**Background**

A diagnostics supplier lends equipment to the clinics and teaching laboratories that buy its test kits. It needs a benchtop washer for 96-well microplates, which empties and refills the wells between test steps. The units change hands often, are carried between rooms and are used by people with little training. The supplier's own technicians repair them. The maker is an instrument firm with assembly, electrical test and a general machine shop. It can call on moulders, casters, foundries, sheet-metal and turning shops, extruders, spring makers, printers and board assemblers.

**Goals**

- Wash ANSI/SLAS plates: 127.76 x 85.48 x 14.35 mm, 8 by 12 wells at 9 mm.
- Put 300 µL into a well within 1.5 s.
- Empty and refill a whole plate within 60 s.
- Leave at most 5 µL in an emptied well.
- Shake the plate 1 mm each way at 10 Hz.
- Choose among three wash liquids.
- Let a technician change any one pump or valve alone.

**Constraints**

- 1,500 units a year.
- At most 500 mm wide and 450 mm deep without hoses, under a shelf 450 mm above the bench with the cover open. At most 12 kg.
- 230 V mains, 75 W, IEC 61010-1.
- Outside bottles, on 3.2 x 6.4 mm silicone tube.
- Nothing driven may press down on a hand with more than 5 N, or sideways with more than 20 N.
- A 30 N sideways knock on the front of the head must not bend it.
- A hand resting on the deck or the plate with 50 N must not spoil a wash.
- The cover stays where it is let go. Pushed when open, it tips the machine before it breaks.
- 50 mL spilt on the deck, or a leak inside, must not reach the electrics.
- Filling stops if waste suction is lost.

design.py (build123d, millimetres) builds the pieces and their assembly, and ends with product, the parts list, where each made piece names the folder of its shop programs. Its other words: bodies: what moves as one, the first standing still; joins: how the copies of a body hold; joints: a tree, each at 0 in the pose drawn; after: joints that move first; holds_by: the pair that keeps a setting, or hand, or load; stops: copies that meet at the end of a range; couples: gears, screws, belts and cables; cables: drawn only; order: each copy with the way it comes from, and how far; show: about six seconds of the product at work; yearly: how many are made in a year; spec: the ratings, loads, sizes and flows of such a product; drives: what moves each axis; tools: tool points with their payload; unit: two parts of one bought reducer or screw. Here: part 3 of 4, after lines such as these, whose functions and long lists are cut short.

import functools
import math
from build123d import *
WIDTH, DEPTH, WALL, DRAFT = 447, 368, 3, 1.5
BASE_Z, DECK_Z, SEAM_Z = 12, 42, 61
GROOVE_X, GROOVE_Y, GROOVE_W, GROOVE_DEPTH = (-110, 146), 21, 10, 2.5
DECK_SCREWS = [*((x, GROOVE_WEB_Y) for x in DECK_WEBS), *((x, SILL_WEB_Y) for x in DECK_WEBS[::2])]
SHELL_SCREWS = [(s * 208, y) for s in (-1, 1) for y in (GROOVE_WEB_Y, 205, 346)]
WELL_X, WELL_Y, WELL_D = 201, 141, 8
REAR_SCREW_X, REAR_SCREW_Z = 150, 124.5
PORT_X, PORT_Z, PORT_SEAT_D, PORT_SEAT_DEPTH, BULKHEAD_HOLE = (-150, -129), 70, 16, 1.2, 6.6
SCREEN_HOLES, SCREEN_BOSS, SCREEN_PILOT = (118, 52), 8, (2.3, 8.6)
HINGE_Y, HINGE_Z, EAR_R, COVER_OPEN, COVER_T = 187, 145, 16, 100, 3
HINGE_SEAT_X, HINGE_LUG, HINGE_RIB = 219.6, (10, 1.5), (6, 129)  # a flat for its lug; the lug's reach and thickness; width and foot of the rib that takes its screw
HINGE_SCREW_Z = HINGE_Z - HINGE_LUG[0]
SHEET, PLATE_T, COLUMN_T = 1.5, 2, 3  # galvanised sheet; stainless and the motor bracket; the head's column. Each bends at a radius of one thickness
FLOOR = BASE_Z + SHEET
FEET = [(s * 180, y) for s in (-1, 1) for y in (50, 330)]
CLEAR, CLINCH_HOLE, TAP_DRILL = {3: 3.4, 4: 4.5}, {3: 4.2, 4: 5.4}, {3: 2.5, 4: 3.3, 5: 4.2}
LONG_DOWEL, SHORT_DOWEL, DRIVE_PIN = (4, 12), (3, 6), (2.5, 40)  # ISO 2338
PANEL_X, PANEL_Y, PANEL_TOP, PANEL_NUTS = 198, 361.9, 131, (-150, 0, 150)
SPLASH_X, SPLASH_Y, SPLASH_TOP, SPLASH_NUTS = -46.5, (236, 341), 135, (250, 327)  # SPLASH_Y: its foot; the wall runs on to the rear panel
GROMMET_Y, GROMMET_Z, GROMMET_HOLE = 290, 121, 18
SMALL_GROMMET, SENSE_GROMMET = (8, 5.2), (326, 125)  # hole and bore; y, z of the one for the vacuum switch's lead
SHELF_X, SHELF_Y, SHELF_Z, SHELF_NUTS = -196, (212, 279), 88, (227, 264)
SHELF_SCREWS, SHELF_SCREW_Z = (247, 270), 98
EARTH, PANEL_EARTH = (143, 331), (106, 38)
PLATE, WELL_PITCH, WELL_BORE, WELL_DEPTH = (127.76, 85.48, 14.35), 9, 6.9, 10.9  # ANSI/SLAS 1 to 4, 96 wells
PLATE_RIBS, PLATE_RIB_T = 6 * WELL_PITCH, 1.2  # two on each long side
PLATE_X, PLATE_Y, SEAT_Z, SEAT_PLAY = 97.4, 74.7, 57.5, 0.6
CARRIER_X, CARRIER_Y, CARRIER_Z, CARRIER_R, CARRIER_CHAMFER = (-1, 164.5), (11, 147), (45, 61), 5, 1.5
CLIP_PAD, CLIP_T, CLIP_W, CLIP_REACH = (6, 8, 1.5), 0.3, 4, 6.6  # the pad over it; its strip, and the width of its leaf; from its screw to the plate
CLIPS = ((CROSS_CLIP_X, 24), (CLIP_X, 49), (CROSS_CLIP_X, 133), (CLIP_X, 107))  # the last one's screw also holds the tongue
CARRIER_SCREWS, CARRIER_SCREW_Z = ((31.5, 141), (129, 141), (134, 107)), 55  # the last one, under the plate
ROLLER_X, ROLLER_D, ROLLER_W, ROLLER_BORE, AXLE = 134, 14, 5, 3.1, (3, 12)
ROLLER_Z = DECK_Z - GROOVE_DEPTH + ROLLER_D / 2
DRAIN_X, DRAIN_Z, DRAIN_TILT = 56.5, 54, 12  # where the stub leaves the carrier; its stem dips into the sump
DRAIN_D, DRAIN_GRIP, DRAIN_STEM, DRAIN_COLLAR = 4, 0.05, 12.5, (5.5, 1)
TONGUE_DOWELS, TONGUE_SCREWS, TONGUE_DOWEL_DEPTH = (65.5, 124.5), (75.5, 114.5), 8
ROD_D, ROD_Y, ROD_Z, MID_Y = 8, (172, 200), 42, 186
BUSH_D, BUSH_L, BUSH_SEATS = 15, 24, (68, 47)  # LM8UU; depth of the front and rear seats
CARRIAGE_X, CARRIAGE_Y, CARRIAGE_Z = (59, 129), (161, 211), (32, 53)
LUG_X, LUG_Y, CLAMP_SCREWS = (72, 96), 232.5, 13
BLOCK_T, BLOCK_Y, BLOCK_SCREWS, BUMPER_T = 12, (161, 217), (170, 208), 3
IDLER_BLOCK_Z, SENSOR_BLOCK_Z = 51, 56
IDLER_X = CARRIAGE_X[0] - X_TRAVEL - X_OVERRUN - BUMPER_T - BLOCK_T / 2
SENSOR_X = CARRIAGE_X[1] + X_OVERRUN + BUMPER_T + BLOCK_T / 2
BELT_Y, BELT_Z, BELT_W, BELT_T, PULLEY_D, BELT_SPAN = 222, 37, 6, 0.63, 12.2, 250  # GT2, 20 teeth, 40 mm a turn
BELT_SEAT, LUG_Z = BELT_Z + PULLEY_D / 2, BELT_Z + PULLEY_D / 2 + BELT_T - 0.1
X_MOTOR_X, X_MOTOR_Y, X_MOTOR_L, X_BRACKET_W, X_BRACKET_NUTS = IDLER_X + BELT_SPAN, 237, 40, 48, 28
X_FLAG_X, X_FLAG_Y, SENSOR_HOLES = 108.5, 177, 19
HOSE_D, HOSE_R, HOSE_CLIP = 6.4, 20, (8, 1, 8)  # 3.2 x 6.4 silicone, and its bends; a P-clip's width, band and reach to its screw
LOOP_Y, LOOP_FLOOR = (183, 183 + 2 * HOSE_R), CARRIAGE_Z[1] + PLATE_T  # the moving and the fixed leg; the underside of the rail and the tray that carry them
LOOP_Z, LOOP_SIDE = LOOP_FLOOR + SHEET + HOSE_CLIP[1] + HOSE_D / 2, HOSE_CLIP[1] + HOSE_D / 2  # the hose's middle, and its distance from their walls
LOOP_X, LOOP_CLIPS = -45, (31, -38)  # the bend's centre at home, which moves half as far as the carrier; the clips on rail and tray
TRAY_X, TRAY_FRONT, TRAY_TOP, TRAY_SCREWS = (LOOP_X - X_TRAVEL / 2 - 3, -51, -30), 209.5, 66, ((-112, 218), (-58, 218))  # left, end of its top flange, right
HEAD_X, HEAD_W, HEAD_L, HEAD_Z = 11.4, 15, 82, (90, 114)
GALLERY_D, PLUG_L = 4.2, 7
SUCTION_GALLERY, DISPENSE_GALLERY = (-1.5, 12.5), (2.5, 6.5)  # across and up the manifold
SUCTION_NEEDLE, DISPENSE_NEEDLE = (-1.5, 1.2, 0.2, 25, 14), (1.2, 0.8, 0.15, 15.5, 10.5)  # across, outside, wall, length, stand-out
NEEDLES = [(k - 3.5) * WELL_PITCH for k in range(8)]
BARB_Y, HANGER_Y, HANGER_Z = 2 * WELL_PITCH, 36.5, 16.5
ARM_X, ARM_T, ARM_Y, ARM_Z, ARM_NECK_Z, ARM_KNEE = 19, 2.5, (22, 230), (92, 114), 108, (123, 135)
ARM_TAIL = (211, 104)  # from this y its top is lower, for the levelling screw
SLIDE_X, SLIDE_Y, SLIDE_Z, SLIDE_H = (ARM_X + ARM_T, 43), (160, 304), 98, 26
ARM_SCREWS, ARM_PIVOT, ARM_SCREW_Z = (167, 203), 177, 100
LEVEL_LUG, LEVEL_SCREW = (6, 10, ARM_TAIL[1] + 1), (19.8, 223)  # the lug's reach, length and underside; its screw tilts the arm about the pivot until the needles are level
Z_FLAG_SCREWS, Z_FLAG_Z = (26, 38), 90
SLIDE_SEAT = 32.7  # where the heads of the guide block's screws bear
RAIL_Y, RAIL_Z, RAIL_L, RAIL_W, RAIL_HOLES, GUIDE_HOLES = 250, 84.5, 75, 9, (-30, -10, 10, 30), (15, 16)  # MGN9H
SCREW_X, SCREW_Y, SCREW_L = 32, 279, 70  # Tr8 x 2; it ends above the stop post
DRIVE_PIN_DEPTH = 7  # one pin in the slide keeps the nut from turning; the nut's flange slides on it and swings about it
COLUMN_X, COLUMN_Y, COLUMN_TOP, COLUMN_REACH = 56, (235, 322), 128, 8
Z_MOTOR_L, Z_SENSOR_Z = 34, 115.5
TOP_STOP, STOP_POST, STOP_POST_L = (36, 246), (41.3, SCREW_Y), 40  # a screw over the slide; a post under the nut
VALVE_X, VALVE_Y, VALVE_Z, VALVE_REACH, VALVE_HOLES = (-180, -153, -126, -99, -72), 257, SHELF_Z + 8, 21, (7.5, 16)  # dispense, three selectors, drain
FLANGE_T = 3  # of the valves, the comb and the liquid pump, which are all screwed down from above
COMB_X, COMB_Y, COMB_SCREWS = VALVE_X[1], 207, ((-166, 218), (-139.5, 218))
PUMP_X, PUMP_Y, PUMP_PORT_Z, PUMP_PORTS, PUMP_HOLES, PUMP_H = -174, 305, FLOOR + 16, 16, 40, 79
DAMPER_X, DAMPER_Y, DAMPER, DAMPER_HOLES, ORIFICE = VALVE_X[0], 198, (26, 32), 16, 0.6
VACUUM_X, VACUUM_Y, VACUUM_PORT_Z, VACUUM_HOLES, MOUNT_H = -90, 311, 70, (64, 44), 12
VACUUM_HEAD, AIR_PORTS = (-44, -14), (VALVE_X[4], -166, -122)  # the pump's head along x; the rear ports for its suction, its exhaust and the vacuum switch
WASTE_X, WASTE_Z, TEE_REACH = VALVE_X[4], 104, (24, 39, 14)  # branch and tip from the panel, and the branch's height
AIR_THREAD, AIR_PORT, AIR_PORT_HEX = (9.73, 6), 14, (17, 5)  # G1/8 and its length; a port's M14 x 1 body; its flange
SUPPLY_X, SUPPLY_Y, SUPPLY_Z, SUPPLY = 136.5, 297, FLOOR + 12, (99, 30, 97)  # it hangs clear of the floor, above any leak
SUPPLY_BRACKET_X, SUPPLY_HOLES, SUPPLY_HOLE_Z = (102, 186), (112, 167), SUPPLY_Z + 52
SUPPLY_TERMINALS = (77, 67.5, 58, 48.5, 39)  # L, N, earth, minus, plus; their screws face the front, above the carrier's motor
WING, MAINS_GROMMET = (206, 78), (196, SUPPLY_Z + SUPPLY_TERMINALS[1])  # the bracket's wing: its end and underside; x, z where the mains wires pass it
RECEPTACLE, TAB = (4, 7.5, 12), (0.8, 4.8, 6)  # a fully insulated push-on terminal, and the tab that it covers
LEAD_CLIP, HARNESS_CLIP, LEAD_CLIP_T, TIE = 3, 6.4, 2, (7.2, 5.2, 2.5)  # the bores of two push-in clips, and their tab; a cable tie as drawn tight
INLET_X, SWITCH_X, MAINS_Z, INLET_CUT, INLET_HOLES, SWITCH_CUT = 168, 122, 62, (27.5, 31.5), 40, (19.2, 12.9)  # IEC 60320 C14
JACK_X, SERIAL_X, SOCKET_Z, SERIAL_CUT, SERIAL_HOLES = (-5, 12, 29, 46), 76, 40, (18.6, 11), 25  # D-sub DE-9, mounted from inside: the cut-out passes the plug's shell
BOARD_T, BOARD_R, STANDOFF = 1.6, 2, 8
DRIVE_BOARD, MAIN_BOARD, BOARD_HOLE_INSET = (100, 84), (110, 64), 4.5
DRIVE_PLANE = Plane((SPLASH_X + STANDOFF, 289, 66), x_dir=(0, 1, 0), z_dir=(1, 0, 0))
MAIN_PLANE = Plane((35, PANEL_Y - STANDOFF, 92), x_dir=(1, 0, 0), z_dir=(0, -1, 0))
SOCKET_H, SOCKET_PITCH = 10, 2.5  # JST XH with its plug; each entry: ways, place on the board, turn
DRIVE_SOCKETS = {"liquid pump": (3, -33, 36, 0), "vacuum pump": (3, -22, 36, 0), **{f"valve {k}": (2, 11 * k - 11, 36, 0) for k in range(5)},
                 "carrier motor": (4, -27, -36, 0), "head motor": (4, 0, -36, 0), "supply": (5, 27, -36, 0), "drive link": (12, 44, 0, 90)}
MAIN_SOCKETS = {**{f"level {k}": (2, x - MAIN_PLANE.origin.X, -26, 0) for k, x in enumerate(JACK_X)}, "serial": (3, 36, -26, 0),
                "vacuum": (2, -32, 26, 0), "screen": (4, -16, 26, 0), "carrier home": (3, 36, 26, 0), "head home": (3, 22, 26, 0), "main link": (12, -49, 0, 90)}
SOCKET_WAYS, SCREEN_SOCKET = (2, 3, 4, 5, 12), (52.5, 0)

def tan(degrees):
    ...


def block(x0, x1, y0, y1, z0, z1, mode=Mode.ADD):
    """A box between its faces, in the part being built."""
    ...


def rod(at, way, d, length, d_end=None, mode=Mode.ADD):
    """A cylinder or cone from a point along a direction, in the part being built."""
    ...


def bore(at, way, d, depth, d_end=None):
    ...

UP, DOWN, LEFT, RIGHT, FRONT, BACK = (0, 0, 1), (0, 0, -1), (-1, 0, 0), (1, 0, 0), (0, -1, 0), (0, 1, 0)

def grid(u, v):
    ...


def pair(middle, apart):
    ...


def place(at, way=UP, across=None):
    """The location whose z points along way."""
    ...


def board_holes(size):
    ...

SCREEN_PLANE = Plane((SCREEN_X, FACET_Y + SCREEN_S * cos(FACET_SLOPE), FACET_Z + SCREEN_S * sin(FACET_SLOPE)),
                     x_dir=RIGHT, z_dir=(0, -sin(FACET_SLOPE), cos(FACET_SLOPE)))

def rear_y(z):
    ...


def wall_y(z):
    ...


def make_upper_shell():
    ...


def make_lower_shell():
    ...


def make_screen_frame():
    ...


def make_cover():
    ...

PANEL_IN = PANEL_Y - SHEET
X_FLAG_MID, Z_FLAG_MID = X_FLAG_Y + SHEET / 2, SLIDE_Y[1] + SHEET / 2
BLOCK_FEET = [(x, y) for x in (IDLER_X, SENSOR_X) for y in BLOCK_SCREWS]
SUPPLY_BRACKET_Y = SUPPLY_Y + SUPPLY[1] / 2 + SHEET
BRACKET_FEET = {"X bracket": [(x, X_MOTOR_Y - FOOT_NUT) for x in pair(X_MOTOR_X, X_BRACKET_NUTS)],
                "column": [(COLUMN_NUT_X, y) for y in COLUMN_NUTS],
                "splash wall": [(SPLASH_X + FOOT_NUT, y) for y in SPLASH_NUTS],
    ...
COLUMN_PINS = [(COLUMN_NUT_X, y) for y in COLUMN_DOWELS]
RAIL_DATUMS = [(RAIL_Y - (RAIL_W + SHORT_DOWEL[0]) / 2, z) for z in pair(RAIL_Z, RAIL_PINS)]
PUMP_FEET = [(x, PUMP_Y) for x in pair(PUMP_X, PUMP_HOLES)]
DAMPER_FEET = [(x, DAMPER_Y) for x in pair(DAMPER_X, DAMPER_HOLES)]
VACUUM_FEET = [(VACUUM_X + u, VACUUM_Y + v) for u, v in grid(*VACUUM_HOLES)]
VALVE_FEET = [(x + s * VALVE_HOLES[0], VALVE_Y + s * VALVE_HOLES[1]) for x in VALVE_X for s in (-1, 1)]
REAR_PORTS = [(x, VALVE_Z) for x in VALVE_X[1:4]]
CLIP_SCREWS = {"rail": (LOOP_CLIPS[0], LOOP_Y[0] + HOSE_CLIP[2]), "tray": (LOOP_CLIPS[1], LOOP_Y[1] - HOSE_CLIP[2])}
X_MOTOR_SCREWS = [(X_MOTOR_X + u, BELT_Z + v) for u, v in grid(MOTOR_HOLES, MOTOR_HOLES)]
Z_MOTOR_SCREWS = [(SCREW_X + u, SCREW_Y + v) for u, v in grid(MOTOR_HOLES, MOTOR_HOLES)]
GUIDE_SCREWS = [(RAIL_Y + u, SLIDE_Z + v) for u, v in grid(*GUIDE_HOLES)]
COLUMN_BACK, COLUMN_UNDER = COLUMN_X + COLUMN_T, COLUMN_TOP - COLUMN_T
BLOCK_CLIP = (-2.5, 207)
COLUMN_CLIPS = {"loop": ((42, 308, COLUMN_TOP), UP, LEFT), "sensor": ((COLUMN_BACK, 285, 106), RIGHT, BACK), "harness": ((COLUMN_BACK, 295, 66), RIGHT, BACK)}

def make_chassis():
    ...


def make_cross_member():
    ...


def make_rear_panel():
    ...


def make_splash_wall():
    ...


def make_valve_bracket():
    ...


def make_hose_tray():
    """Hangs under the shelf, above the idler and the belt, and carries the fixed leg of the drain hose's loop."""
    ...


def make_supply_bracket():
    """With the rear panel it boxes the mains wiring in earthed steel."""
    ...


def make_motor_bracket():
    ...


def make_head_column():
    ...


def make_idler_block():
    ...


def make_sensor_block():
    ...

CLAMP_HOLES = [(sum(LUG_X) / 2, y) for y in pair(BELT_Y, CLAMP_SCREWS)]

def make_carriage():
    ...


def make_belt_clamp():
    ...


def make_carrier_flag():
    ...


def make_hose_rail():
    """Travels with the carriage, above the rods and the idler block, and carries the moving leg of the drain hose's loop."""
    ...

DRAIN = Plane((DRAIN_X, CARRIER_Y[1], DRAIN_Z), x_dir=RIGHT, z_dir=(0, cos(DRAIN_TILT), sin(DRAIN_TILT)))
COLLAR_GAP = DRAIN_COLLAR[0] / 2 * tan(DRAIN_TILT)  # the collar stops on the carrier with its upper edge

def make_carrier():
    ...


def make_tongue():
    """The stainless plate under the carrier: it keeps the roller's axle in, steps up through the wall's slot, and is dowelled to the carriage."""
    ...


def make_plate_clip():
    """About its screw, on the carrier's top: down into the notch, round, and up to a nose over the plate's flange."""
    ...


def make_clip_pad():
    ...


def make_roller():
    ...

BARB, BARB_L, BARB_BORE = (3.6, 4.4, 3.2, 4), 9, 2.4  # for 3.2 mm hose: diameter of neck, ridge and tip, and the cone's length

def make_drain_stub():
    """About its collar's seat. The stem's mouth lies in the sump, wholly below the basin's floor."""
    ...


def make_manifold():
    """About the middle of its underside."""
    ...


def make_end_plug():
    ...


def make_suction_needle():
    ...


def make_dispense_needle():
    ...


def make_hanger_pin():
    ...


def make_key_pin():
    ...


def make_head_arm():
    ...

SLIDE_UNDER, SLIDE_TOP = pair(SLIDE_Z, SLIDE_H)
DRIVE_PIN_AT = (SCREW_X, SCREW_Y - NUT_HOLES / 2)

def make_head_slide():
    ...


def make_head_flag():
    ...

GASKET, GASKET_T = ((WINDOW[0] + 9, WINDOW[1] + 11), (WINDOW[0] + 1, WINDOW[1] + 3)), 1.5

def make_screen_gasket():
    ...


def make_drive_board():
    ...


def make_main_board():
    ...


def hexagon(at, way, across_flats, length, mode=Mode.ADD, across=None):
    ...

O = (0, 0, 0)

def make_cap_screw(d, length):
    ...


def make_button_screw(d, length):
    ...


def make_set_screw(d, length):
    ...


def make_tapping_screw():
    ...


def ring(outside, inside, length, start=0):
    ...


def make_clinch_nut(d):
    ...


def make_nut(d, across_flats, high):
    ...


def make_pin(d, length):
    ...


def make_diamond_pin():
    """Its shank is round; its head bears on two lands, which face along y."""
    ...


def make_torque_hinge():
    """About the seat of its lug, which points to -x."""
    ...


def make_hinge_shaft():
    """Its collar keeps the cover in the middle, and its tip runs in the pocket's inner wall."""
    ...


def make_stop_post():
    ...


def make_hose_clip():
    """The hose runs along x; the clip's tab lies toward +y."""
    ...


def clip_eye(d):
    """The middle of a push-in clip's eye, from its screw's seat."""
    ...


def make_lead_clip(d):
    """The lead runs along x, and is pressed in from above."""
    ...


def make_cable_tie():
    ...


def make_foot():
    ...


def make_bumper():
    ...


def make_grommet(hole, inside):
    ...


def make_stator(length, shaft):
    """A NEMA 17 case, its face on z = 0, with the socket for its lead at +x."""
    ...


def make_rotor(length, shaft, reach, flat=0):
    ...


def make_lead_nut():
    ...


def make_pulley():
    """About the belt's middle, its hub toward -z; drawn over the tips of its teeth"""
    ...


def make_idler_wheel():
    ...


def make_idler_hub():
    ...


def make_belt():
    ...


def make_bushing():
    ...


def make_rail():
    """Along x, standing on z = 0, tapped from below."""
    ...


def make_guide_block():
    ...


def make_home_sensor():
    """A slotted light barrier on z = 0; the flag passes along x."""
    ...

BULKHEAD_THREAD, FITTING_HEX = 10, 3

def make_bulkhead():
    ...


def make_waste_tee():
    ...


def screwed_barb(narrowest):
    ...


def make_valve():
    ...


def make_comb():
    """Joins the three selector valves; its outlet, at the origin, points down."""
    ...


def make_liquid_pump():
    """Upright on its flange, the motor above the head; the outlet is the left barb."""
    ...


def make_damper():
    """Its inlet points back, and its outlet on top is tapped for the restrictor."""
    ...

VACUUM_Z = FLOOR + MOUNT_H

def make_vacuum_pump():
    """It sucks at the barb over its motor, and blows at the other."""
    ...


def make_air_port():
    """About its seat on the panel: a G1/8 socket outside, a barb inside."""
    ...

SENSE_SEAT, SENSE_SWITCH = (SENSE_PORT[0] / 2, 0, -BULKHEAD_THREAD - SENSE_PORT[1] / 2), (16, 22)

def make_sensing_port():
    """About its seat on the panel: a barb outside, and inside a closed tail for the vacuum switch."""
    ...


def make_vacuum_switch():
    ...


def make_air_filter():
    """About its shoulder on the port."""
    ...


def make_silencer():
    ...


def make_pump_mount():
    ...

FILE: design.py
# ================================================================ bought: electrics and the plate
def make_supply():
    """Standing on its side, the terminal block at +x with its screws to the front."""
    x, y, z = SUPPLY
    with BuildPart() as part:
        block(-x / 2, x / 2, -y / 2, y / 2, 0, z)
        block(x / 2 - 13, x / 2, -y / 2, y / 2 - 8, 0, z - 2, Mode.SUBTRACT)
        block(x / 2 - 13, x / 2, -11, y / 2 - 8, SUPPLY_TERMINALS[-1] - 5.5, SUPPLY_TERMINALS[0] + 5.5)
        for high in SUPPLY_TERMINALS:
            bore((x / 2 - 6, -11, high), BACK, 7, 3)
        for u in range(-44, 29, 8):
            block(u - 3, u, -y / 2, 1 - y / 2, 15, z - 15, Mode.SUBTRACT)
        for u in SUPPLY_HOLES:
            bore((u - SUPPLY_X, y / 2, SUPPLY_HOLE_Z - SUPPLY_Z), FRONT, 3, 5.5)
    return part.part


INLET_TABS, INLET_DEPTH = (-8, 0, 8), 27  # L, earth, N, seen into its mouth as IEC 60320 has them; the fuse lies in L
SWITCH_TABS, SWITCH_DEPTH = (3.5, -3.5), 17


def make_inlet():
    w, h = INLET_CUT
    with BuildPart() as part:
        with BuildSketch():
            RectangleRounded(INLET_HOLES + 9, h + 4, 5)
            with GridLocations(INLET_HOLES, 0, 2, 1):
                Circle(CLEAR[3] / 2, mode=Mode.SUBTRACT)
        extrude(amount=3)
        with BuildSketch():
            RectangleRounded(w - 0.4, h - 0.4, 2)
        extrude(amount=-21)
        with BuildSketch(Plane.XY.offset(3)):
            Polygon((-12.2, -3), (12.2, -3), (12.2, 8.5), (7.5, 13.3), (-7.5, 13.3), (-12.2, 8.5), align=None)
        extrude(amount=-17, mode=Mode.SUBTRACT)
        for x, y in ((-7, 3), (7, 3), (0, 7)):
            block(x - 1, x + 1, y - 2, y + 2, -14, 0)
        block(-11, 11, -14, -6, 3, 4)  # fuse drawer
        for x in INLET_TABS:
            block(*pair(x, TAB[0]), *pair(0, TAB[1]), -INLET_DEPTH, TAB[2] - INLET_DEPTH)
    return part.part


def make_switch():
    with BuildPart() as part:
        block(-10.5, 10.5, -7.5, 7.5, 0, 2)
        block(-9.5, 9.5, -6.35, 6.35, -11, 0)
        for x in SWITCH_TABS:
            block(*pair(x, TAB[0]), *pair(0, TAB[1]), -SWITCH_DEPTH, TAB[2] - SWITCH_DEPTH)
        with BuildSketch(Plane.XZ):
            Polygon((-8.3, 2), (8.3, 2), (8.3, 5), (-8.3, 3), align=None)
        extrude(amount=5, both=True)
    return part.part


def make_receptacle():
    """About the root of its tab."""
    with BuildPart() as part:
        block(*pair(0, RECEPTACLE[0]), *pair(0, RECEPTACLE[1]), 0, RECEPTACLE[2])
        fillet(part.edges().filter_by(Axis.Z), 1)
        block(*pair(0, TAB[0] - 0.02), *pair(0, TAB[1]), 0, TAB[2] + 0.5, Mode.SUBTRACT)
    return part.part


def make_jack():
    with BuildPart() as part:
        rod(O, UP, 10, 2)
        rod(O, DOWN, 8, 8)
        rod((0, 0, -8), DOWN, 6.5, 5)
        bore((0, 0, 2), DOWN, 5.6, 9)
        rod((0, 0, -7), UP, 2, 8)
    return part.part


def make_serial_socket():
    with BuildPart() as part:
        block(-15.4, 15.4, -6.25, 6.25, -4.5, 0)
        block(-8.5, 8.5, -5, 5, -11, -4.5)
        with BuildSketch() as shell:
            Polygon((-7.2, -4), (7.2, -4), (8.4, 4), (-8.4, 4), align=None)
            fillet(shell.vertices(), 2)
        extrude(amount=6.5)
        for k in range(9):
            bore((1.385 * (k - 4), 1.42 * (-1) ** k, 6.5), DOWN, 1.1, 5)
        for x in pair(0, SERIAL_HOLES):
            bore((x, 0, 0), DOWN, 3, 4.5)
    return part.part


def make_jack_post():
    with BuildPart() as part:
        hexagon(O, UP, 4.8, 4.8)
        rod(O, DOWN, 3, 6)
        bore((0, 0, 4.8), DOWN, 2.8, 4)  # 4-40 UNC, for the plug's screw
    return part.part


def make_ring_lug():
    with BuildPart() as part:
        with BuildSketch():
            Circle(4)
            with Locations((6, 0)):
                Rectangle(12, 3.6)
            Circle(2.15, mode=Mode.SUBTRACT)
        extrude(amount=0.8)
        rod((7, 0, 2), RIGHT, 3.8, 7)
    return part.part


@functools.cache
def make_socket(ways):
    half = (ways - 1) * SOCKET_PITCH / 2
    with BuildPart() as part:
        block(-half - 2.45, half + 2.45, -2.35, 3.4, 0, 7)
        block(-half - 1.6, half + 1.6, -1.6, 2.5, 7, SOCKET_H)
    return part.part


SCREEN_BACK = -WALL - SCREEN_BOSS - BOARD_T


def make_screen():
    """A 4.3 inch module, placed by the facet above it."""
    with BuildPart() as part:
        with BuildSketch(Plane.XY.offset(SCREEN_BACK)):
            RectangleRounded(SCREEN_HOLES[0] + 8, 70, 3)
            with Locations(*grid(*SCREEN_HOLES)):
                Circle(1.6, mode=Mode.SUBTRACT)
        extrude(amount=BOARD_T)
        block(-53.5, 53.5, -33.5, 33.5, SCREEN_BACK + BOARD_T, -WALL - 1)
        block(*pair(SCREEN_SOCKET[0], 12.4), SCREEN_SOCKET[1] - SOCKET_H, SCREEN_SOCKET[1], SCREEN_BACK - 5.8, SCREEN_BACK)
    return part.part


def make_microplate():
    length, width, high = PLATE
    with BuildPart() as part:
        with BuildSketch():
            RectangleRounded(length, width, 3.2)
        extrude(amount=2.4)
        for inset, top, mode in ((1.5, high, Mode.ADD), (2.6, high - 1, Mode.SUBTRACT)):
            with BuildSketch() as plan:
                Rectangle(length - 2 * inset, width - 2 * inset)
                chamfer(plan.vertices().sort_by_distance((-length, width))[0], 6)  # marks well A1
                fillet(plan.vertices(), 1)
            extrude(amount=top, mode=mode)
        for x, y in grid(PLATE_RIBS, width - 1.8):
            block(*pair(x, PLATE_RIB_T), *pair(y, 1.4), 2.4, high - 1)
        for x, y in grid(length - 14, 7 * WELL_PITCH):
            block(*pair(x, 10), *pair(y, PLATE_RIB_T), 3.5, high - 1)  # from the end walls to the corner wells
        for d, depth, mode in ((WELL_BORE + 1.3, WELL_DEPTH + 1, Mode.ADD), (WELL_BORE, WELL_DEPTH, Mode.SUBTRACT)):
            with BuildSketch(Plane.XY.offset(high)), GridLocations(WELL_PITCH, WELL_PITCH, 12, 8):
                Circle(d / 2)
            extrude(amount=-depth, mode=mode)
    return part.part


def make_stud():
    with BuildPart() as part:
        rod(O, UP, 4, 12)
        chamfer(part.edges().filter_by(GeomType.CIRCLE).sort_by(Axis.Z)[-1], 0.45)
    return part.part


# ================================================================ where the copies stand: piece, then use, then places
SHUT_TO_OPEN = Pos(0, HINGE_Y, HINGE_Z) * Rot(-COVER_OPEN, 0, 0) * Pos(0, -HINGE_Y, -HINGE_Z)
X_MOTOR = place((X_MOTOR_X, X_MOTOR_Y, BELT_Z), FRONT, UP)
Z_MOTOR = place((SCREW_X, SCREW_Y, COLUMN_TOP), DOWN, LEFT)
IDLER = place((IDLER_X, BELT_Y, BELT_Z), BACK)
HEAD = Pos(HEAD_X, PLATE_Y, HEAD_Z[0])
PORT_Y = wall_y(PORT_Z) + PORT_SEAT_DEPTH
PORT_NUT_Y = wall_y(PORT_Z + 5) + WALL
GREEN_BARB = (HEAD_X - HEAD_W / 2, PLATE_Y - BARB_Y, HEAD_Z[0] + SUCTION_GALLERY[1])
YELLOW_BARB = (HEAD_X - HEAD_W / 2, PLATE_Y + BARB_Y, HEAD_Z[0] + DISPENSE_GALLERY[1])
FOOT_T = {"column": COLUMN_T, "X bracket": PLATE_T}
LUG_T, LOCK_T, NUT_H = 0.8, 0.5, 3.2
CHASSIS_STUD, PANEL_STUD = Pos(*EARTH, FLOOR), place((PANEL_EARTH[0], PANEL_IN, PANEL_EARTH[1]), FRONT, RIGHT)
SECOND_TIER = PANEL_STUD * Pos(0, 0, LUG_T + LOCK_T + NUT_H)
ON_LUGS = {"inlet": PANEL_STUD * Pos(0, 0, LUG_T), "bond": SECOND_TIER * Pos(0, 0, LUG_T), "chassis": CHASSIS_STUD * Pos(0, 0, 2 * LUG_T)}
SUCTION_PORT, EXHAUST_PORT, SENSING_PORT = (place((x, PANEL_Y, VACUUM_PORT_Z), BACK, RIGHT) for x in AIR_PORTS)
VACUUM_SWITCH = SENSING_PORT * place(SENSE_SEAT, RIGHT, UP)
SCREEN_SCREWS = [SCREEN_PLANE.location * place((u, v, SCREEN_BACK), DOWN, BACK) for u, v in grid(*SCREEN_HOLES)]  # the last one also holds a clip
LEAD_CLIPS = {"screen": SCREEN_SCREWS[-1], "block": place((SENSOR_X + BLOCK_CLIP[0], BLOCK_CLIP[1], SENSOR_BLOCK_Z), UP, BACK),
              **{use: place(*at) for use, at in COLUMN_CLIPS.items()}}
TONGUE_PINS = [Pos(x, MID_Y, CARRIAGE_Z[1] - TONGUE_DOWEL_DEPTH) for x in TONGUE_DOWELS]
ON_CLIP = Pos(0, 0, LEAD_CLIP_T)
CLIP_TOP = CARRIER_Z[1] + CLIP_T + CLIP_PAD[2]
LOW_VOLTS = (183.5, 279.5, 57.6)  # where the two 24 V wires are tied together


def under(z, points):
    return [place((x, y, z), DOWN) for x, y in points]


def over(z, points):
    return [Pos(x, y, z) for x, y in points]


def under_chassis(points):
    return under(BASE_Z, points)


def at_hinges(x, z=HINGE_Z):
    """On the left and the right shoulder, facing outward."""
    return [place((s * x, HINGE_Y, z), (s, 0, 0), UP) for s in (-1, 1)]


def on_board(plane, size, z):
    return [plane.location * Pos(u, v, z) for u, v in board_holes(size)]


def sockets(ways):
    return {name: [plane.location * Pos(u, v, BOARD_T) * Rot(0, 0, turn)] for plane, table in ((DRIVE_PLANE, DRIVE_SOCKETS), (MAIN_PLANE, MAIN_SOCKETS))
            for name, (n, u, v, turn) in table.items() if n == ways}


def colour_rings(x, on_head):
    return {"wall": [place((x, PORT_Y - FITTING_HEX, PORT_Z), FRONT)], "head": [place(on_head, LEFT) * Pos(0, 0, FITTING_HEX)]}


PLACES = {
    "Foot": {"all": [Pos(x, y, BASE_Z) for x, y in FEET]},
    "Clinch nut M4": {"chassis": over(FLOOR, [*FEET, STOP_POST]), **{name: over(FLOOR + FOOT_T.get(name, SHEET), feet) for name, feet in BRACKET_FEET.items()},
                      "stop": under(COLUMN_UNDER, [TOP_STOP])},
    "Clinch nut M3": {"panel": [place((x, PANEL_IN, MAINS_Z), FRONT) for x in pair(INLET_X, INLET_HOLES)]
                      + [place((s * REAR_SCREW_X, PANEL_IN, REAR_SCREW_Z), FRONT) for s in (-1, 1)],
                      "shelf": [place((SPLASH_X - SHEET, y, SHELF_SCREW_Z), LEFT) for y in SHELF_SCREWS],
                      "column": [place((COLUMN_BACK, y, Z_SENSOR_Z), RIGHT) for y in pair(Z_FLAG_MID, SENSOR_HOLES)],
                      "chassis": under_chassis(PUMP_FEET), "valves": under(SHELF_Z - SHEET, [*VALVE_FEET, *COMB_SCREWS]),
                      "tray": under(SHELF_Z - 2 * SHEET, TRAY_SCREWS) + under(LOOP_FLOOR, [CLIP_SCREWS["tray"]]), "hose rail": under(LOOP_FLOOR, [CLIP_SCREWS["rail"]])},
    "Standoff": {"drive": on_board(DRIVE_PLANE, DRIVE_BOARD, -STANDOFF), "main": on_board(MAIN_PLANE, MAIN_BOARD, -STANDOFF)},
    "Insert M4": {"all": under(FLOOR, SHELL_SCREWS + DECK_SCREWS)},
    "Insert M3": {"all": [Pos(s * WELL_X, WELL_Y, SEAM_Z) for s in (-1, 1)]},
    "Button screw M4x8": {"shell": under_chassis(SHELL_SCREWS + DECK_SCREWS), "idler block": under_chassis(BLOCK_FEET[:2]), "sensor block": under_chassis(BLOCK_FEET[2:]),
                          **{name: under_chassis(feet) for name, feet in BRACKET_FEET.items()}},
    "Button screw M4x10": {"feet": under(BASE_Z - 5, FEET), "arm": [place((ARM_X, y, ARM_SCREW_Z), LEFT) for y in ARM_SCREWS],
                           "tongue": [Pos(x, MID_Y, LOOP_FLOOR + SHEET) for x in TONGUE_SCREWS]},
    "Button screw M3x6": {"damper": under_chassis(DAMPER_FEET), "mounts": under_chassis(VACUUM_FEET), "vacuum": over(VACUUM_Z + 2, VACUUM_FEET),
                          "supply": [place((x, SUPPLY_BRACKET_Y, SUPPLY_HOLE_Z), BACK) for x in SUPPLY_HOLES], "tray": over(SHELF_Z, TRAY_SCREWS),
                          **{f"{use} clip": over(LOOP_FLOOR + SHEET + 2 * HOSE_CLIP[1], [at]) for use, at in CLIP_SCREWS.items()},
                          "shelf": [place((SPLASH_X + SHEET, y, SHELF_SCREW_Z), RIGHT) for y in SHELF_SCREWS],
                          "drive": on_board(DRIVE_PLANE, DRIVE_BOARD, BOARD_T), "main": on_board(MAIN_PLANE, MAIN_BOARD, BOARD_T),
                          "head flag": [place((x, SLIDE_Y[1] + SHEET, Z_FLAG_Z), BACK) for x in Z_FLAG_SCREWS],
                          **{use: [LEAD_CLIPS[use] * ON_CLIP] for use in ("block", *COLUMN_CLIPS)}},
    "Button screw M3x8": {"inlet": [place((x, PANEL_Y + 3, MAINS_Z), BACK) for x in pair(INLET_X, INLET_HOLES)],
                          "rear": [place((s * REAR_SCREW_X, rear_y(REAR_SCREW_Z - 2.8), REAR_SCREW_Z), BACK) for s in (-1, 1)],
                          "valves": over(SHELF_Z + FLANGE_T, VALVE_FEET), "comb": over(SHELF_Z + FLANGE_T, COMB_SCREWS), "pump": over(FLOOR + FLANGE_T, PUMP_FEET)},
    "Cap screw M3x6": {"carrier motor": [place((x, X_MOTOR_Y - PLATE_T, z), FRONT) for x, z in X_MOTOR_SCREWS], "head motor": under(COLUMN_UNDER, Z_MOTOR_SCREWS)},
    "Cap screw M4x8": {"rail": [place((COLUMN_BACK, RAIL_Y, RAIL_Z + z), RIGHT) for z in RAIL_HOLES]},
    "Cap screw M3x8": {"wells": [Pos(s * WELL_X, WELL_Y, SEAM_Z + WALL) for s in (-1, 1)],
                       "carrier sensor": [Pos(SENSOR_X, y, SENSOR_BLOCK_Z + 3.1) for y in pair(X_FLAG_MID, SENSOR_HOLES)],
                       "head sensor": [place((COLUMN_X - 3.1, y, Z_SENSOR_Z), LEFT) for y in pair(Z_FLAG_MID, SENSOR_HOLES)],
                       "clamp": over(LUG_Z + PLATE_T, CLAMP_HOLES), "clips": over(CLIP_TOP, CLIPS[:3])},
    "Cap screw M3x12": {"carrier": over(CARRIER_SCREW_Z, CARRIER_SCREWS)},
    "Cap screw M3x16": {"slide": [place((SLIDE_SEAT, y, z), LEFT) for y, z in GUIDE_SCREWS]},
    "Set screw M4x5": {"rods": [Pos(IDLER_X, y, IDLER_BLOCK_Z) for y in ROD_Y]},
    "Dowel 4x12": {"tongue": [TONGUE_PINS[0]], "arm": [place((ARM_X, ARM_PIVOT, ARM_SCREW_Z), RIGHT)]},
    "Dowel 3x6": {"foot": under(FLOOR + COLUMN_T, COLUMN_PINS), "rail": [place((COLUMN_X - 1.5, y, z), RIGHT) for y, z in RAIL_DATUMS]},
    "Drive pin": {"all": under(SLIDE_UNDER + DRIVE_PIN_DEPTH, [DRIVE_PIN_AT])},
    "Hose clip": {use: [Pos(x, y, LOOP_FLOOR + SHEET) * Rot(0, 0, turn)] for use, x, y, turn in zip(CLIP_SCREWS, LOOP_CLIPS, LOOP_Y, (0, 180))},
    "Lead clip": {use: [at] for use, at in LEAD_CLIPS.items() if use != "harness"},
    "Cable tie": {"mains": [place((MAINS_GROMMET[0], SUPPLY_BRACKET_Y + 2 + TIE[2] / 2, MAINS_GROMMET[1]), BACK, RIGHT)], "low volts": [place(LOW_VOLTS, LEFT, DOWN)]},
    "Small grommet": {"vacuum": [place((SPLASH_X, *SENSE_GROMMET), RIGHT)], "mains": [place((MAINS_GROMMET[0], SUPPLY_BRACKET_Y, MAINS_GROMMET[1]), FRONT)]},
    "Receptacle": {"inlet": [place((INLET_X - x, PANEL_Y - INLET_DEPTH + TAB[2], MAINS_Z), FRONT, RIGHT) for x in INLET_TABS],
                   "switch": [place((SWITCH_X + x, PANEL_Y - SWITCH_DEPTH + TAB[2], MAINS_Z), FRONT, RIGHT) for x in SWITCH_TABS]},
    "Screen screw": {"all": [*SCREEN_SCREWS[:-1], SCREEN_SCREWS[-1] * ON_CLIP]},
    "Guide rod": {"all": [place((IDLER_X - BLOCK_T / 2, y, ROD_Z), RIGHT) for y in ROD_Y]},
    "Ball bushing": {"inner": [place((CARRIAGE_X[1] - deep, y, ROD_Z), RIGHT) for y, deep in zip(ROD_Y, BUSH_SEATS)],
                     "outer": [place((CARRIAGE_X[1] - BUSH_L, ROD_Y[0], ROD_Z), RIGHT)]},
    "Bumper": {"idler": [place((IDLER_X + BLOCK_T / 2, MID_Y, ROD_Z), LEFT)], "sensor": [place((SENSOR_X - BLOCK_T / 2, MID_Y, ROD_Z), RIGHT)]},
    "Home sensor": {"carrier": [Pos(SENSOR_X, X_FLAG_MID, SENSOR_BLOCK_Z)], "head": [place((COLUMN_X, Z_FLAG_MID, Z_SENSOR_Z), LEFT, UP)]},
    "Plate clip": {"all": over(CARRIER_Z[1], CLIPS)},
    "Clip pad": {"all": over(CARRIER_Z[1] + CLIP_T, CLIPS)},
    "Suction needle": {"all": [HEAD * Pos(SUCTION_NEEDLE[0], y, -SUCTION_NEEDLE[4]) for y in NEEDLES]},
    "Dispense needle": {"all": [HEAD * Pos(DISPENSE_NEEDLE[0], y, -DISPENSE_NEEDLE[4]) for y in NEEDLES]},
    "Gallery plug": {"all": [HEAD * place((x, HEAD_L / 2, z), BACK) for x, z in (SUCTION_GALLERY, DISPENSE_GALLERY)]},
    "End plug": {"all": [HEAD * place((x, -HEAD_L / 2, z), BACK) for x, z in (SUCTION_GALLERY, DISPENSE_GALLERY)]},
    "Head barb": {"all": [place(GREEN_BARB, LEFT, UP), place(YELLOW_BARB, LEFT, UP)]},
    "Green ring": colour_rings(PORT_X[0], GREEN_BARB),
    "Yellow ring": colour_rings(PORT_X[1], YELLOW_BARB),
    "Bulkhead barb": {"wall": [place((x, PORT_Y, PORT_Z), FRONT, RIGHT) for x in PORT_X], "rear": [place((x, PANEL_Y, z), BACK, RIGHT) for x, z in REAR_PORTS]},
    "Bulkhead nut": {"wall": [place((x, PORT_NUT_Y, PORT_Z), BACK, RIGHT) for x in PORT_X], "rear": [place((x, PANEL_IN, z), FRONT, RIGHT) for x, z in REAR_PORTS],
                     "waste": [place((WASTE_X, PANEL_Y, WASTE_Z), BACK, RIGHT)]},
    "Port nut": {"all": [place((x, PANEL_IN, VACUUM_PORT_Z), FRONT, RIGHT) for x in AIR_PORTS]},
    "Valve": {"all": [Pos(x, VALVE_Y, SHELF_Z) for x in VALVE_X]},
    "Pump mount": {"all": [Pos(x, y, FLOOR) for x, y in VACUUM_FEET]},
    "Level socket": {"all": [place((x, PANEL_Y, SOCKET_Z), BACK) for x in JACK_X]},
    "Socket nut": {"all": [place((x, PANEL_IN, SOCKET_Z), FRONT, UP) for x in JACK_X]},
    "Earth stud": {"chassis": [CHASSIS_STUD * Pos(0, 0, -SHEET)], "panel": [PANEL_STUD * Pos(0, 0, -SHEET)]},
    "Earth lug": {"inlet": [PANEL_STUD], "bond": [SECOND_TIER * Rot(0, 0, -45)], "chassis": [CHASSIS_STUD], "supply": [CHASSIS_STUD * Pos(0, 0, LUG_T) * Rot(0, 0, 180)]},
    "Toothed washer": {use: [at] for use, at in ON_LUGS.items()},
    "Earth nut": {use: [at * Pos(0, 0, LOCK_T)] for use, at in ON_LUGS.items()},
    "Jack post": {"all": [place((x, PANEL_Y, SOCKET_Z), BACK, UP) for x in pair(SERIAL_X, SERIAL_HOLES)]},
    "Torque hinge": {"all": at_hinges(HINGE_SEAT_X)},
    "Hinge shaft": {"all": [SHUT_TO_OPEN * at for at in at_hinges(HINGE_SEAT_X)]},
    "Hinge screw": {"all": at_hinges(HINGE_SEAT_X + HINGE_LUG[1], HINGE_SCREW_Z)},
    **{f"Socket {ways} way": sockets(ways) for ways in SOCKET_WAYS},
}


def copies(piece, shape):
    return [location * shape for use in PLACES[piece].values() for location in use]


def named(piece, *uses):
    """The names of a piece's copies: all, or those for some uses."""
    every = [use for use, locations in PLACES[piece].items() for _ in locations]
    return [f"{piece}-{k}" for k, use in enumerate(every, 1) if not uses or use in uses]


if __name__ == "__main__":
    assembly = Compound(children=[
        make_chassis(),  # Chassis-1
        make_lower_shell(),  # Lower shell-1
        make_upper_shell(),  # Upper shell-1
        SHUT_TO_OPEN * make_cover(),  # Cover-1
        SCREEN_PLANE.location * make_screen_frame(),  # Screen frame-1

        SCREEN_PLANE.location * Pos(0, 0, -WALL - GASKET_T) * make_screen_gasket(),  # Screen gasket-1
        SCREEN_PLANE.location * make_screen(),  # Touchscreen-1
        make_cross_member(),  # Cross member-1
        make_rear_panel(),  # Rear panel-1
        make_splash_wall(),  # Splash wall-1
        make_valve_bracket(),  # Valve bracket-1
        make_hose_tray(),  # Hose tray-1
        make_supply_bracket(),  # Supply bracket-1
        make_motor_bracket(),  # Motor bracket-1
        make_head_column(),  # Head column-1
        Pos(IDLER_X, 0, 0) * make_idler_block(),  # Idler block-1
        Pos(SENSOR_X, 0, 0) * make_sensor_block(),  # Sensor block-1
        make_carriage(),  # Carriage-1
        TONGUE_PINS[1] * make_diamond_pin(),  # Diamond pin-1
        Pos(sum(LUG_X) / 2, BELT_Y, LUG_Z) * make_belt_clamp(),  # Belt clamp-1
        make_carrier_flag(),  # Carrier flag-1
        make_hose_rail(),  # Hose rail-1
        make_tongue(),  # Tongue-1
        make_carrier(),  # Carrier-1
        place((ROLLER_X, GROOVE_Y, ROLLER_Z), BACK) * make_roller(),  # Roller-1
        place((ROLLER_X, GROOVE_Y - AXLE[1] / 2, ROLLER_Z), BACK) * make_pin(*AXLE),  # Roller axle-1
        DRAIN.offset(COLLAR_GAP).location * make_drain_stub(),  # Drain stub-1
        Pos(PLATE_X, PLATE_Y, SEAT_Z) * make_microplate(),  # Microplate-1
        X_MOTOR * make_stator(X_MOTOR_L, 5),  # Carrier motor-1
        X_MOTOR * make_rotor(X_MOTOR_L, 5, 24, 20),  # Carrier rotor-1
        place((X_MOTOR_X, BELT_Y, BELT_Z), FRONT, UP) * make_pulley(),  # Pulley-1
        Pos(X_MOTOR_X, BELT_Y + 7.5, BELT_Z + 8) * make_set_screw(3, 6),  # Set screw M3x6-1
        IDLER * make_idler_wheel(),  # Idler-1
        IDLER * make_idler_hub(),  # Idler hub-1
        IDLER * Pos(0, 0, 5) * make_cap_screw(4, 16),  # Cap screw M4x16-1
        place((IDLER_X + BELT_SPAN / 2, BELT_Y, BELT_Z), BACK, RIGHT) * make_belt(),  # Belt-1
        Z_MOTOR * make_stator(Z_MOTOR_L, 8),  # Head motor-1
        Z_MOTOR * make_rotor(Z_MOTOR_L, 8, SCREW_L),  # Lead screw-1
        Pos(SCREW_X, SCREW_Y, SLIDE_UNDER) * make_lead_nut(),  # Lead nut-1
        Pos(*STOP_POST, FLOOR + 2) * make_stop_post(),  # Stop post-1
        Pos(*TOP_STOP, COLUMN_TOP) * make_cap_screw(4, 14),  # Cap screw M4x14-1
        place((COLUMN_X, RAIL_Y, RAIL_Z), LEFT, UP) * make_rail(),  # Rail-1
        place((COLUMN_X, RAIL_Y, SLIDE_Z), LEFT, UP) * make_guide_block(),  # Guide block-1
        make_head_slide(),  # Head slide-1
        make_head_flag(),  # Head flag-1
        make_head_arm(),  # Head arm-1
        Pos(*LEVEL_SCREW, ARM_TAIL[1] + 8) * make_set_screw(3, 8),  # Set screw M3x8-1
        HEAD * make_manifold(),  # Manifold-1
        HEAD * place((HEAD_W / 2, -HANGER_Y, HANGER_Z), RIGHT) * make_hanger_pin(),  # Hanger pin-1
        HEAD * place((HEAD_W / 2, HANGER_Y, HANGER_Z), RIGHT) * make_key_pin(),  # Key pin-1
        Pos(COMB_X, COMB_Y, SHELF_Z) * make_comb(),  # Inlet comb-1
        Pos(PUMP_X, PUMP_Y, FLOOR) * make_liquid_pump(),  # Liquid pump-1
        Pos(DAMPER_X, DAMPER_Y, FLOOR) * make_damper(),  # Pulsation damper-1
        Pos(DAMPER_X, DAMPER_Y, FLOOR + DAMPER[1]) * screwed_barb(ORIFICE),  # Restrictor-1
        Pos(VACUUM_X, VACUUM_Y, VACUUM_Z) * make_vacuum_pump(),  # Vacuum pump-1
        SUCTION_PORT * make_air_port(),  # Suction port-1
        EXHAUST_PORT * make_air_port(),  # Exhaust port-1
        SENSING_PORT * make_sensing_port(),  # Sensing port-1
        VACUUM_SWITCH * make_vacuum_switch(),  # Vacuum switch-1
        SUCTION_PORT * Pos(0, 0, AIR_PORT_HEX[1]) * make_air_filter(),  # Air filter-1
        EXHAUST_PORT * Pos(0, 0, AIR_PORT_HEX[1]) * make_silencer(),  # Silencer-1
        place((WASTE_X, PANEL_IN, WASTE_Z), FRONT, UP) * make_waste_tee(),  # Waste tee-1
        place((SPLASH_X, GROMMET_Y, GROMMET_Z), RIGHT) * make_grommet(GROMMET_HOLE, 14),  # Grommet-1
        Pos(SUPPLY_X, SUPPLY_Y, SUPPLY_Z) * make_supply(),  # Power supply-1
        place((INLET_X, PANEL_Y, MAINS_Z), BACK, LEFT) * make_inlet(),  # Mains inlet-1
        place((SWITCH_X, PANEL_Y, MAINS_Z), BACK, LEFT) * make_switch(),  # Mains switch-1
        place((SERIAL_X, PANEL_IN, SOCKET_Z), BACK, LEFT) * make_serial_socket(),  # Serial socket-1
        DRIVE_PLANE.location * make_drive_board(),  # Drive board-1
        MAIN_PLANE.location * make_main_board(),  # Main board-1
        Pos(*CLIPS[3], CLIP_TOP) * make_cap_screw(3, 20),  # Cap screw M3x20-1
        LEAD_CLIPS["harness"] * make_lead_clip(HARNESS_CLIP),  # Harness clip-1
        *copies("Foot", make_foot()),  # Foot
        *copies("Clinch nut M4", make_clinch_nut(4)),  # Clinch nut M4
        *copies("Clinch nut M3", make_clinch_nut(3)),  # Clinch nut M3
        *copies("Standoff", ring(CLINCH_HOLE[3], 3, STANDOFF)),  # Standoff
        *copies("Insert M4", ring(5, 4, 8, -8)),  # Insert M4
        *copies("Insert M3", ring(4, 3, 6, -6)),  # Insert M3
        *copies("Button screw M4x8", make_button_screw(4, 8)),  # Button screw M4x8
        *copies("Button screw M4x10", make_button_screw(4, 10)),  # Button screw M4x10
        *copies("Button screw M3x6", make_button_screw(3, 6)),  # Button screw M3x6
        *copies("Button screw M3x8", make_button_screw(3, 8)),  # Button screw M3x8
        *copies("Cap screw M3x6", make_cap_screw(3, 6)),  # Cap screw M3x6
        *copies("Cap screw M3x8", make_cap_screw(3, 8)),  # Cap screw M3x8
        *copies("Cap screw M3x12", make_cap_screw(3, 12)),  # Cap screw M3x12
        *copies("Cap screw M3x16", make_cap_screw(3, 16)),  # Cap screw M3x16
        *copies("Cap screw M4x8", make_cap_screw(4, 8)),  # Cap screw M4x8
        *copies("Dowel 4x12", make_pin(*LONG_DOWEL)),  # Dowel 4x12
        *copies("Dowel 3x6", make_pin(*SHORT_DOWEL)),  # Dowel 3x6
        *copies("Drive pin", make_pin(*DRIVE_PIN)),  # Drive pin
        *copies("Hose clip", make_hose_clip()),  # Hose clip
        *copies("Lead clip", make_lead_clip(LEAD_CLIP)),  # Lead clip
        *copies("Cable tie", make_cable_tie()),  # Cable tie
        *copies("Small grommet", make_grommet(*SMALL_GROMMET)),  # Small grommet
        *copies("Receptacle", make_receptacle()),  # Receptacle
        *copies("Set screw M4x5", make_set_screw(4, 5)),  # Set screw M4x5
        *copies("Screen screw", make_tapping_screw()),  # Screen screw
        *copies("Guide rod", make_pin(ROD_D, SENSOR_X - IDLER_X + BLOCK_T)),  # Guide rod
        *copies("Ball bushing", make_bushing()),  # Ball bushing
        *copies("Bumper", make_bumper()),  # Bumper
        *copies("Home sensor", make_home_sensor()),  # Home sensor
        *copies("Plate clip", make_plate_clip()),  # Plate clip
        *copies("Clip pad", make_clip_pad()),  # Clip pad
        *copies("Suction needle", make_suction_needle()),  # Suction needle
        *copies("Dispense needle", make_dispense_needle()),  # Dispense needle
        *copies("Gallery plug", make_set_screw(5, PLUG_L)),  # Gallery plug
        *copies("End plug", make_end_plug()),  # End plug
        *copies("Head barb", screwed_barb(BARB_BORE)),  # Head barb
        *copies("Green ring", ring(5, 3.5, 4)),  # Green ring
        *copies("Yellow ring", ring(5, 3.5, 4)),  # Yellow ring
        *copies("Bulkhead barb", make_bulkhead()),  # Bulkhead barb
        *copies("Bulkhead nut", make_nut(6.35, 10, 3)),  # Bulkhead nut
        *copies("Port nut", make_nut(AIR_PORT, AIR_PORT_HEX[0], 3)),  # Port nut
        *copies("Valve", make_valve()),  # Valve
        *copies("Pump mount", make_pump_mount()),  # Pump mount
        *copies("Level socket", make_jack()),  # Level socket
        *copies("Socket nut", make_nut(8, 11, 2)),  # Socket nut
        *copies("Jack post", make_jack_post()),  # Jack post
        *copies("Earth stud", make_stud()),  # Earth stud
        *copies("Toothed washer", ring(8, 4.3, LOCK_T)),  # Toothed washer
        *copies("Earth nut", make_nut(4, 7, NUT_H)),  # Earth nut
        *copies("Earth lug", make_ring_lug()),  # Earth lug
        *copies("Torque hinge", make_torque_hinge()),  # Torque hinge
        *copies("Hinge shaft", make_hinge_shaft()),  # Hinge shaft
        *copies("Hinge screw", make_tapping_screw()),  # Hinge screw
        *copies("Socket 2 way", make_socket(2)),  # Socket 2 way
        *copies("Socket 3 way", make_socket(3)),  # Socket 3 way
        *copies("Socket 4 way", make_socket(4)),  # Socket 4 way
        *copies("Socket 5 way", make_socket(5)),  # Socket 5 way
        *copies("Socket 12 way", make_socket(12)),  # Socket 12 way
    ])


# ================================================================ tubes and wires
def lead(d, finish, *corners, bend=3.6):
    """A tube or wire on the frame along its corners, each rounded to so many diameters."""
    points = [Vector(c) for c in corners]
    ways = [(b - a).normalized() for a, b in zip(points, points[1:])]
    through = [(points[0], ways[0])]
    for corner, before, after in zip(points[1:], ways, ways[1:]):
        back = bend * d * tan(before.get_angle(after) / 2)
        through += [(corner - before * back, before), (corner + after * back, after)]
    through.append((points[-1], ways[-1]))
    kept = [p for p, q in zip(through, through[1:]) if (p[0] - q[0]).length > 0.5] + through[-1:]
    return {"d": d, "finish": finish, "through": [["frame", [round(v, 2) for v in p], [round(v, 4) for v in way]] for p, way in kept]}


def hose(*corners):
    return lead(HOSE_D, "clear", *corners, bend=HOSE_R / HOSE_D)


def twin(*corners, side=1, apart=0.67):
    """A red and a black wire side by side."""
    points, wires = [Vector(c) for c in corners], []
    for colour, shift in (("red plastic", Vector(1, side, 1) * apart), ("black plastic", Vector(1, side, 1) * -apart)):
        shifted = [p + shift for p in points]
        for end, before in ((0, 1), (-1, -2)):
            way = (points[end] - points[before]).normalized()
            shifted[end] -= way * shift.dot(way)
        wires.append(lead(1.4, colour, *shifted, bend=5))
    return wires


def plug(name, out=0):
    """The mouth of a board's plug, or a point so far out from it."""
    plane, table = (DRIVE_PLANE, DRIVE_SOCKETS) if name in DRIVE_SOCKETS else (MAIN_PLANE, MAIN_SOCKETS)
    return plane.from_local_coords((*table[name][1:3], BOARD_T + SOCKET_H + out))


def into(name, out):
    return plug(name, out), plug(name)


def lug_end(use, out=0):
    return (PLACES["Earth lug"][use][0] * Pos(14 + out, 0, 2)).position


def in_clip(use, along, across=0, up=0):
    """A point on a lead's way through one of the push-in clips."""
    return (LEAD_CLIPS[use] * Pos(clip_eye(HARNESS_CLIP if use == "harness" else LEAD_CLIP) + Vector(along, across, up))).position


def drain_hose():
    """From the carrier's stub through the rail's clip, along the rail, round the bend, along the tray and through its clip to the drain valve.
    It is fast only in the two clips. Over the stroke the bend rolls 71 to the left, off the rail and onto the tray; it is drawn at home."""
    (front, back), (moving, fixed), half = LOOP_Y, LOOP_CLIPS, HOSE_CLIP[0] / 2
    drain, rise = VALVE_X[4], fixed + half + HOSE_R + 1
    line = hose((moving - half, front, LOOP_Z), (LOOP_X - HOSE_R, front, LOOP_Z), (LOOP_X - HOSE_R, back, LOOP_Z), (rise, back, LOOP_Z),
                (rise, COMB_Y - 1, VALVE_Z + 2), (drain, COMB_Y - 1, VALVE_Z), (drain, VALVE_Y - VALVE_REACH, VALVE_Z))
    stub = [DRAIN.offset(s).origin for s in (COLLAR_GAP + DRAIN_COLLAR[1] + BARB_L, front - HOSE_R - CARRIER_Y[1])]
    line["through"][:1] = [*(["carrier", [round(v, 2) for v in at], [round(v, 4) for v in DRAIN.z_dir]] for at in stub),
                           *(["carrier", [x, front, LOOP_Z], LEFT] for x in (DRAIN_X - HOSE_R, moving - half))]
    return line


def tubes():
    front, back, rear_tip = VALVE_Y - VALVE_REACH, VALVE_Y + VALVE_REACH, PANEL_Y - BULKHEAD_THREAD - BARB_L
    wall_tip, (dispense, *selectors, drain), (branch, tip, high) = PORT_Y + BULKHEAD_THREAD + BARB_L, VALVE_X, TEE_REACH
    (outlet, inlet), pump_tip, damper_top = pair(PUMP_X, PUMP_PORTS), PUMP_Y - 15 - BARB_L, FLOOR + DAMPER[1] + FITTING_HEX + BARB_L
    # The hoses to the wall ports lie in loops over the valves: they are pushed on, and pulled off, while the upper shell is held 130 above its seat.
    (green, yellow), riser, lower, upper = PORT_X, wall_tip + HOSE_R + 3, SHELF_Z + 53, SHELF_Z + 61
    service = [hose((dispense, back, VALVE_Z), (dispense, back + 23, VALVE_Z), (dispense, back + 23, lower), (dispense, front, lower), (drain, front, lower),
                    (drain, riser, lower), (yellow, riser, lower), (yellow, riser, PORT_Z), (yellow, wall_tip, PORT_Z)),
               hose((WASTE_X, PANEL_IN - branch, WASTE_Z + high), (WASTE_X, PANEL_IN - branch, lower), (WASTE_X, back, upper), (green, back, upper),
                    (green, riser, upper), (green, riser, PORT_Z), (green, wall_tip, PORT_Z))]
    air = [hose((VACUUM_X + head + side * BARB_L, VACUUM_Y, VACUUM_PORT_Z), (x, VACUUM_Y, VACUUM_PORT_Z), (x, rear_tip, VACUUM_PORT_Z))
           for head, side, x in zip(VACUUM_HEAD[::-1], (1, -1), AIR_PORTS)]
    return [*(hose((x, rear_tip, VALVE_Z), (x, back, VALVE_Z)) for x in selectors),
            *(hose((x, front, VALVE_Z), (x, COMB_Y + 6 + BARB_L, VALVE_Z)) for x in selectors),
            hose((COMB_X, COMB_Y, SHELF_Z - BARB_L), (COMB_X, COMB_Y, PUMP_PORT_Z), (COMB_X, 240, PUMP_PORT_Z), (inlet, 270, PUMP_PORT_Z), (inlet, pump_tip, PUMP_PORT_Z)),
            hose((outlet, pump_tip, PUMP_PORT_Z), (outlet, 265, PUMP_PORT_Z), (DAMPER_X, 235, PUMP_PORT_Z), (DAMPER_X, DAMPER_Y + DAMPER[0] / 2 + BARB_L, PUMP_PORT_Z)),
            hose((DAMPER_X, DAMPER_Y, damper_top), (DAMPER_X, DAMPER_Y, VALVE_Z), (dispense, front, VALVE_Z)),
            hose((drain, back, VALVE_Z), (drain, back + 8, VALVE_Z), (WASTE_X, PANEL_IN - tip - 8, WASTE_Z), (WASTE_X, PANEL_IN - tip, WASTE_Z)),
            *service, *air, drain_hose()]


# Each lead's y and z in the grommet, and how far out from its socket it turns
GROMMET_WAYS = {"valve 0": (2.3, 4, 7.5), "valve 1": (-4.6, 0, 13.5), "valve 2": (2.3, -4, 7.5), "valve 3": (-2.3, 4, 13.5), "valve 4": (-2.3, -4, 7.5),
                "liquid pump": (0, 0, 7.5), "vacuum pump": (4.6, 0, 10.5)}


def supply_wires():
    """The mains wires pass a grommet beside their terminals and are tied behind it; their other ends are fully insulated receptacles and ring lugs."""
    live, neutral, earth, minus, plus = [Vector(SUPPLY_X + SUPPLY[0] / 2, SUPPLY_Y - 7, SUPPLY_Z + z) for z in SUPPLY_TERMINALS]
    inlet_live, inlet_earth, inlet_neutral, switch_in, switch_out = [(at * Pos(0, 0, RECEPTACLE[2])).position for use in PLACES["Receptacle"].values() for at in use]
    right, turn, bond, floor = Vector(RIGHT), SUPPLY_BRACKET_Y + 6, lug_end("bond", 7), lug_end("chassis", 12)

    def through_wing(terminal, dx, dz, behind):
        x, z = MAINS_GROMMET[0] + dx, MAINS_GROMMET[1] + dz
        return terminal, (x, terminal.Y, terminal.Z), (x, SUPPLY_BRACKET_Y - 7, z), (x, SUPPLY_BRACKET_Y + behind, z)

    out = [lead(2.4, "brown plastic", inlet_live, (inlet_live.X, turn, MAINS_Z), (switch_in.X, turn, MAINS_Z), switch_in),
           lead(2.4, "brown plastic", *through_wing(live, 0, 1.4, 14), (switch_out.X, turn + 4, 94), (switch_out.X, turn + 4, MAINS_Z), switch_out),
           lead(2.4, "blue plastic", *through_wing(neutral, 1.2, -0.7, 22), (inlet_neutral.X, turn, 80), (inlet_neutral.X, turn, MAINS_Z), inlet_neutral),
           lead(2.4, "green plastic", inlet_earth, (INLET_X, turn, MAINS_Z), (INLET_X, turn, PANEL_EARTH[1]), lug_end("inlet", 22), lug_end("inlet")),
           lead(2.4, "green plastic", *through_wing(earth, -1.2, -0.7, 14), (108, turn + 8, 86), (108, EARTH[1], lug_end("supply").Z), lug_end("supply")),
           lead(2.4, "green plastic", lug_end("bond"), bond, (floor.X, bond.Y, bond.Z), floor, lug_end("chassis")),
           lead(1.5, "green plastic", *(at + Vector(0, -2.5, 0) for at in (earth, earth + right * 4.7, minus + right * 4.7, minus)), bend=3.1)]
    tie = Vector(LOW_VOLTS)
    for terminal, colour, x, side, low in ((minus, "black plastic", 198, 1, 32), (plus, "red plastic", 194, -1, 26)):
        end, tied, clipped = plug("supply") - Vector(0, 1.5 * SOCKET_PITCH * side, 0), tie.Z + 1.6 * side, in_clip("harness", 10 + side, 1.1 * side, 1.6)
        out.append(lead(2, colour, terminal, (x, terminal.Y, terminal.Z), (x, tie.Y, tied), (tie.X, tie.Y, tied), (160, tie.Y, tied), (clipped.X, tie.Y, clipped.Z), clipped,
                        (70, 327, low), (20, 327, low), end + right * 18, end, bend=3.3))
    return out
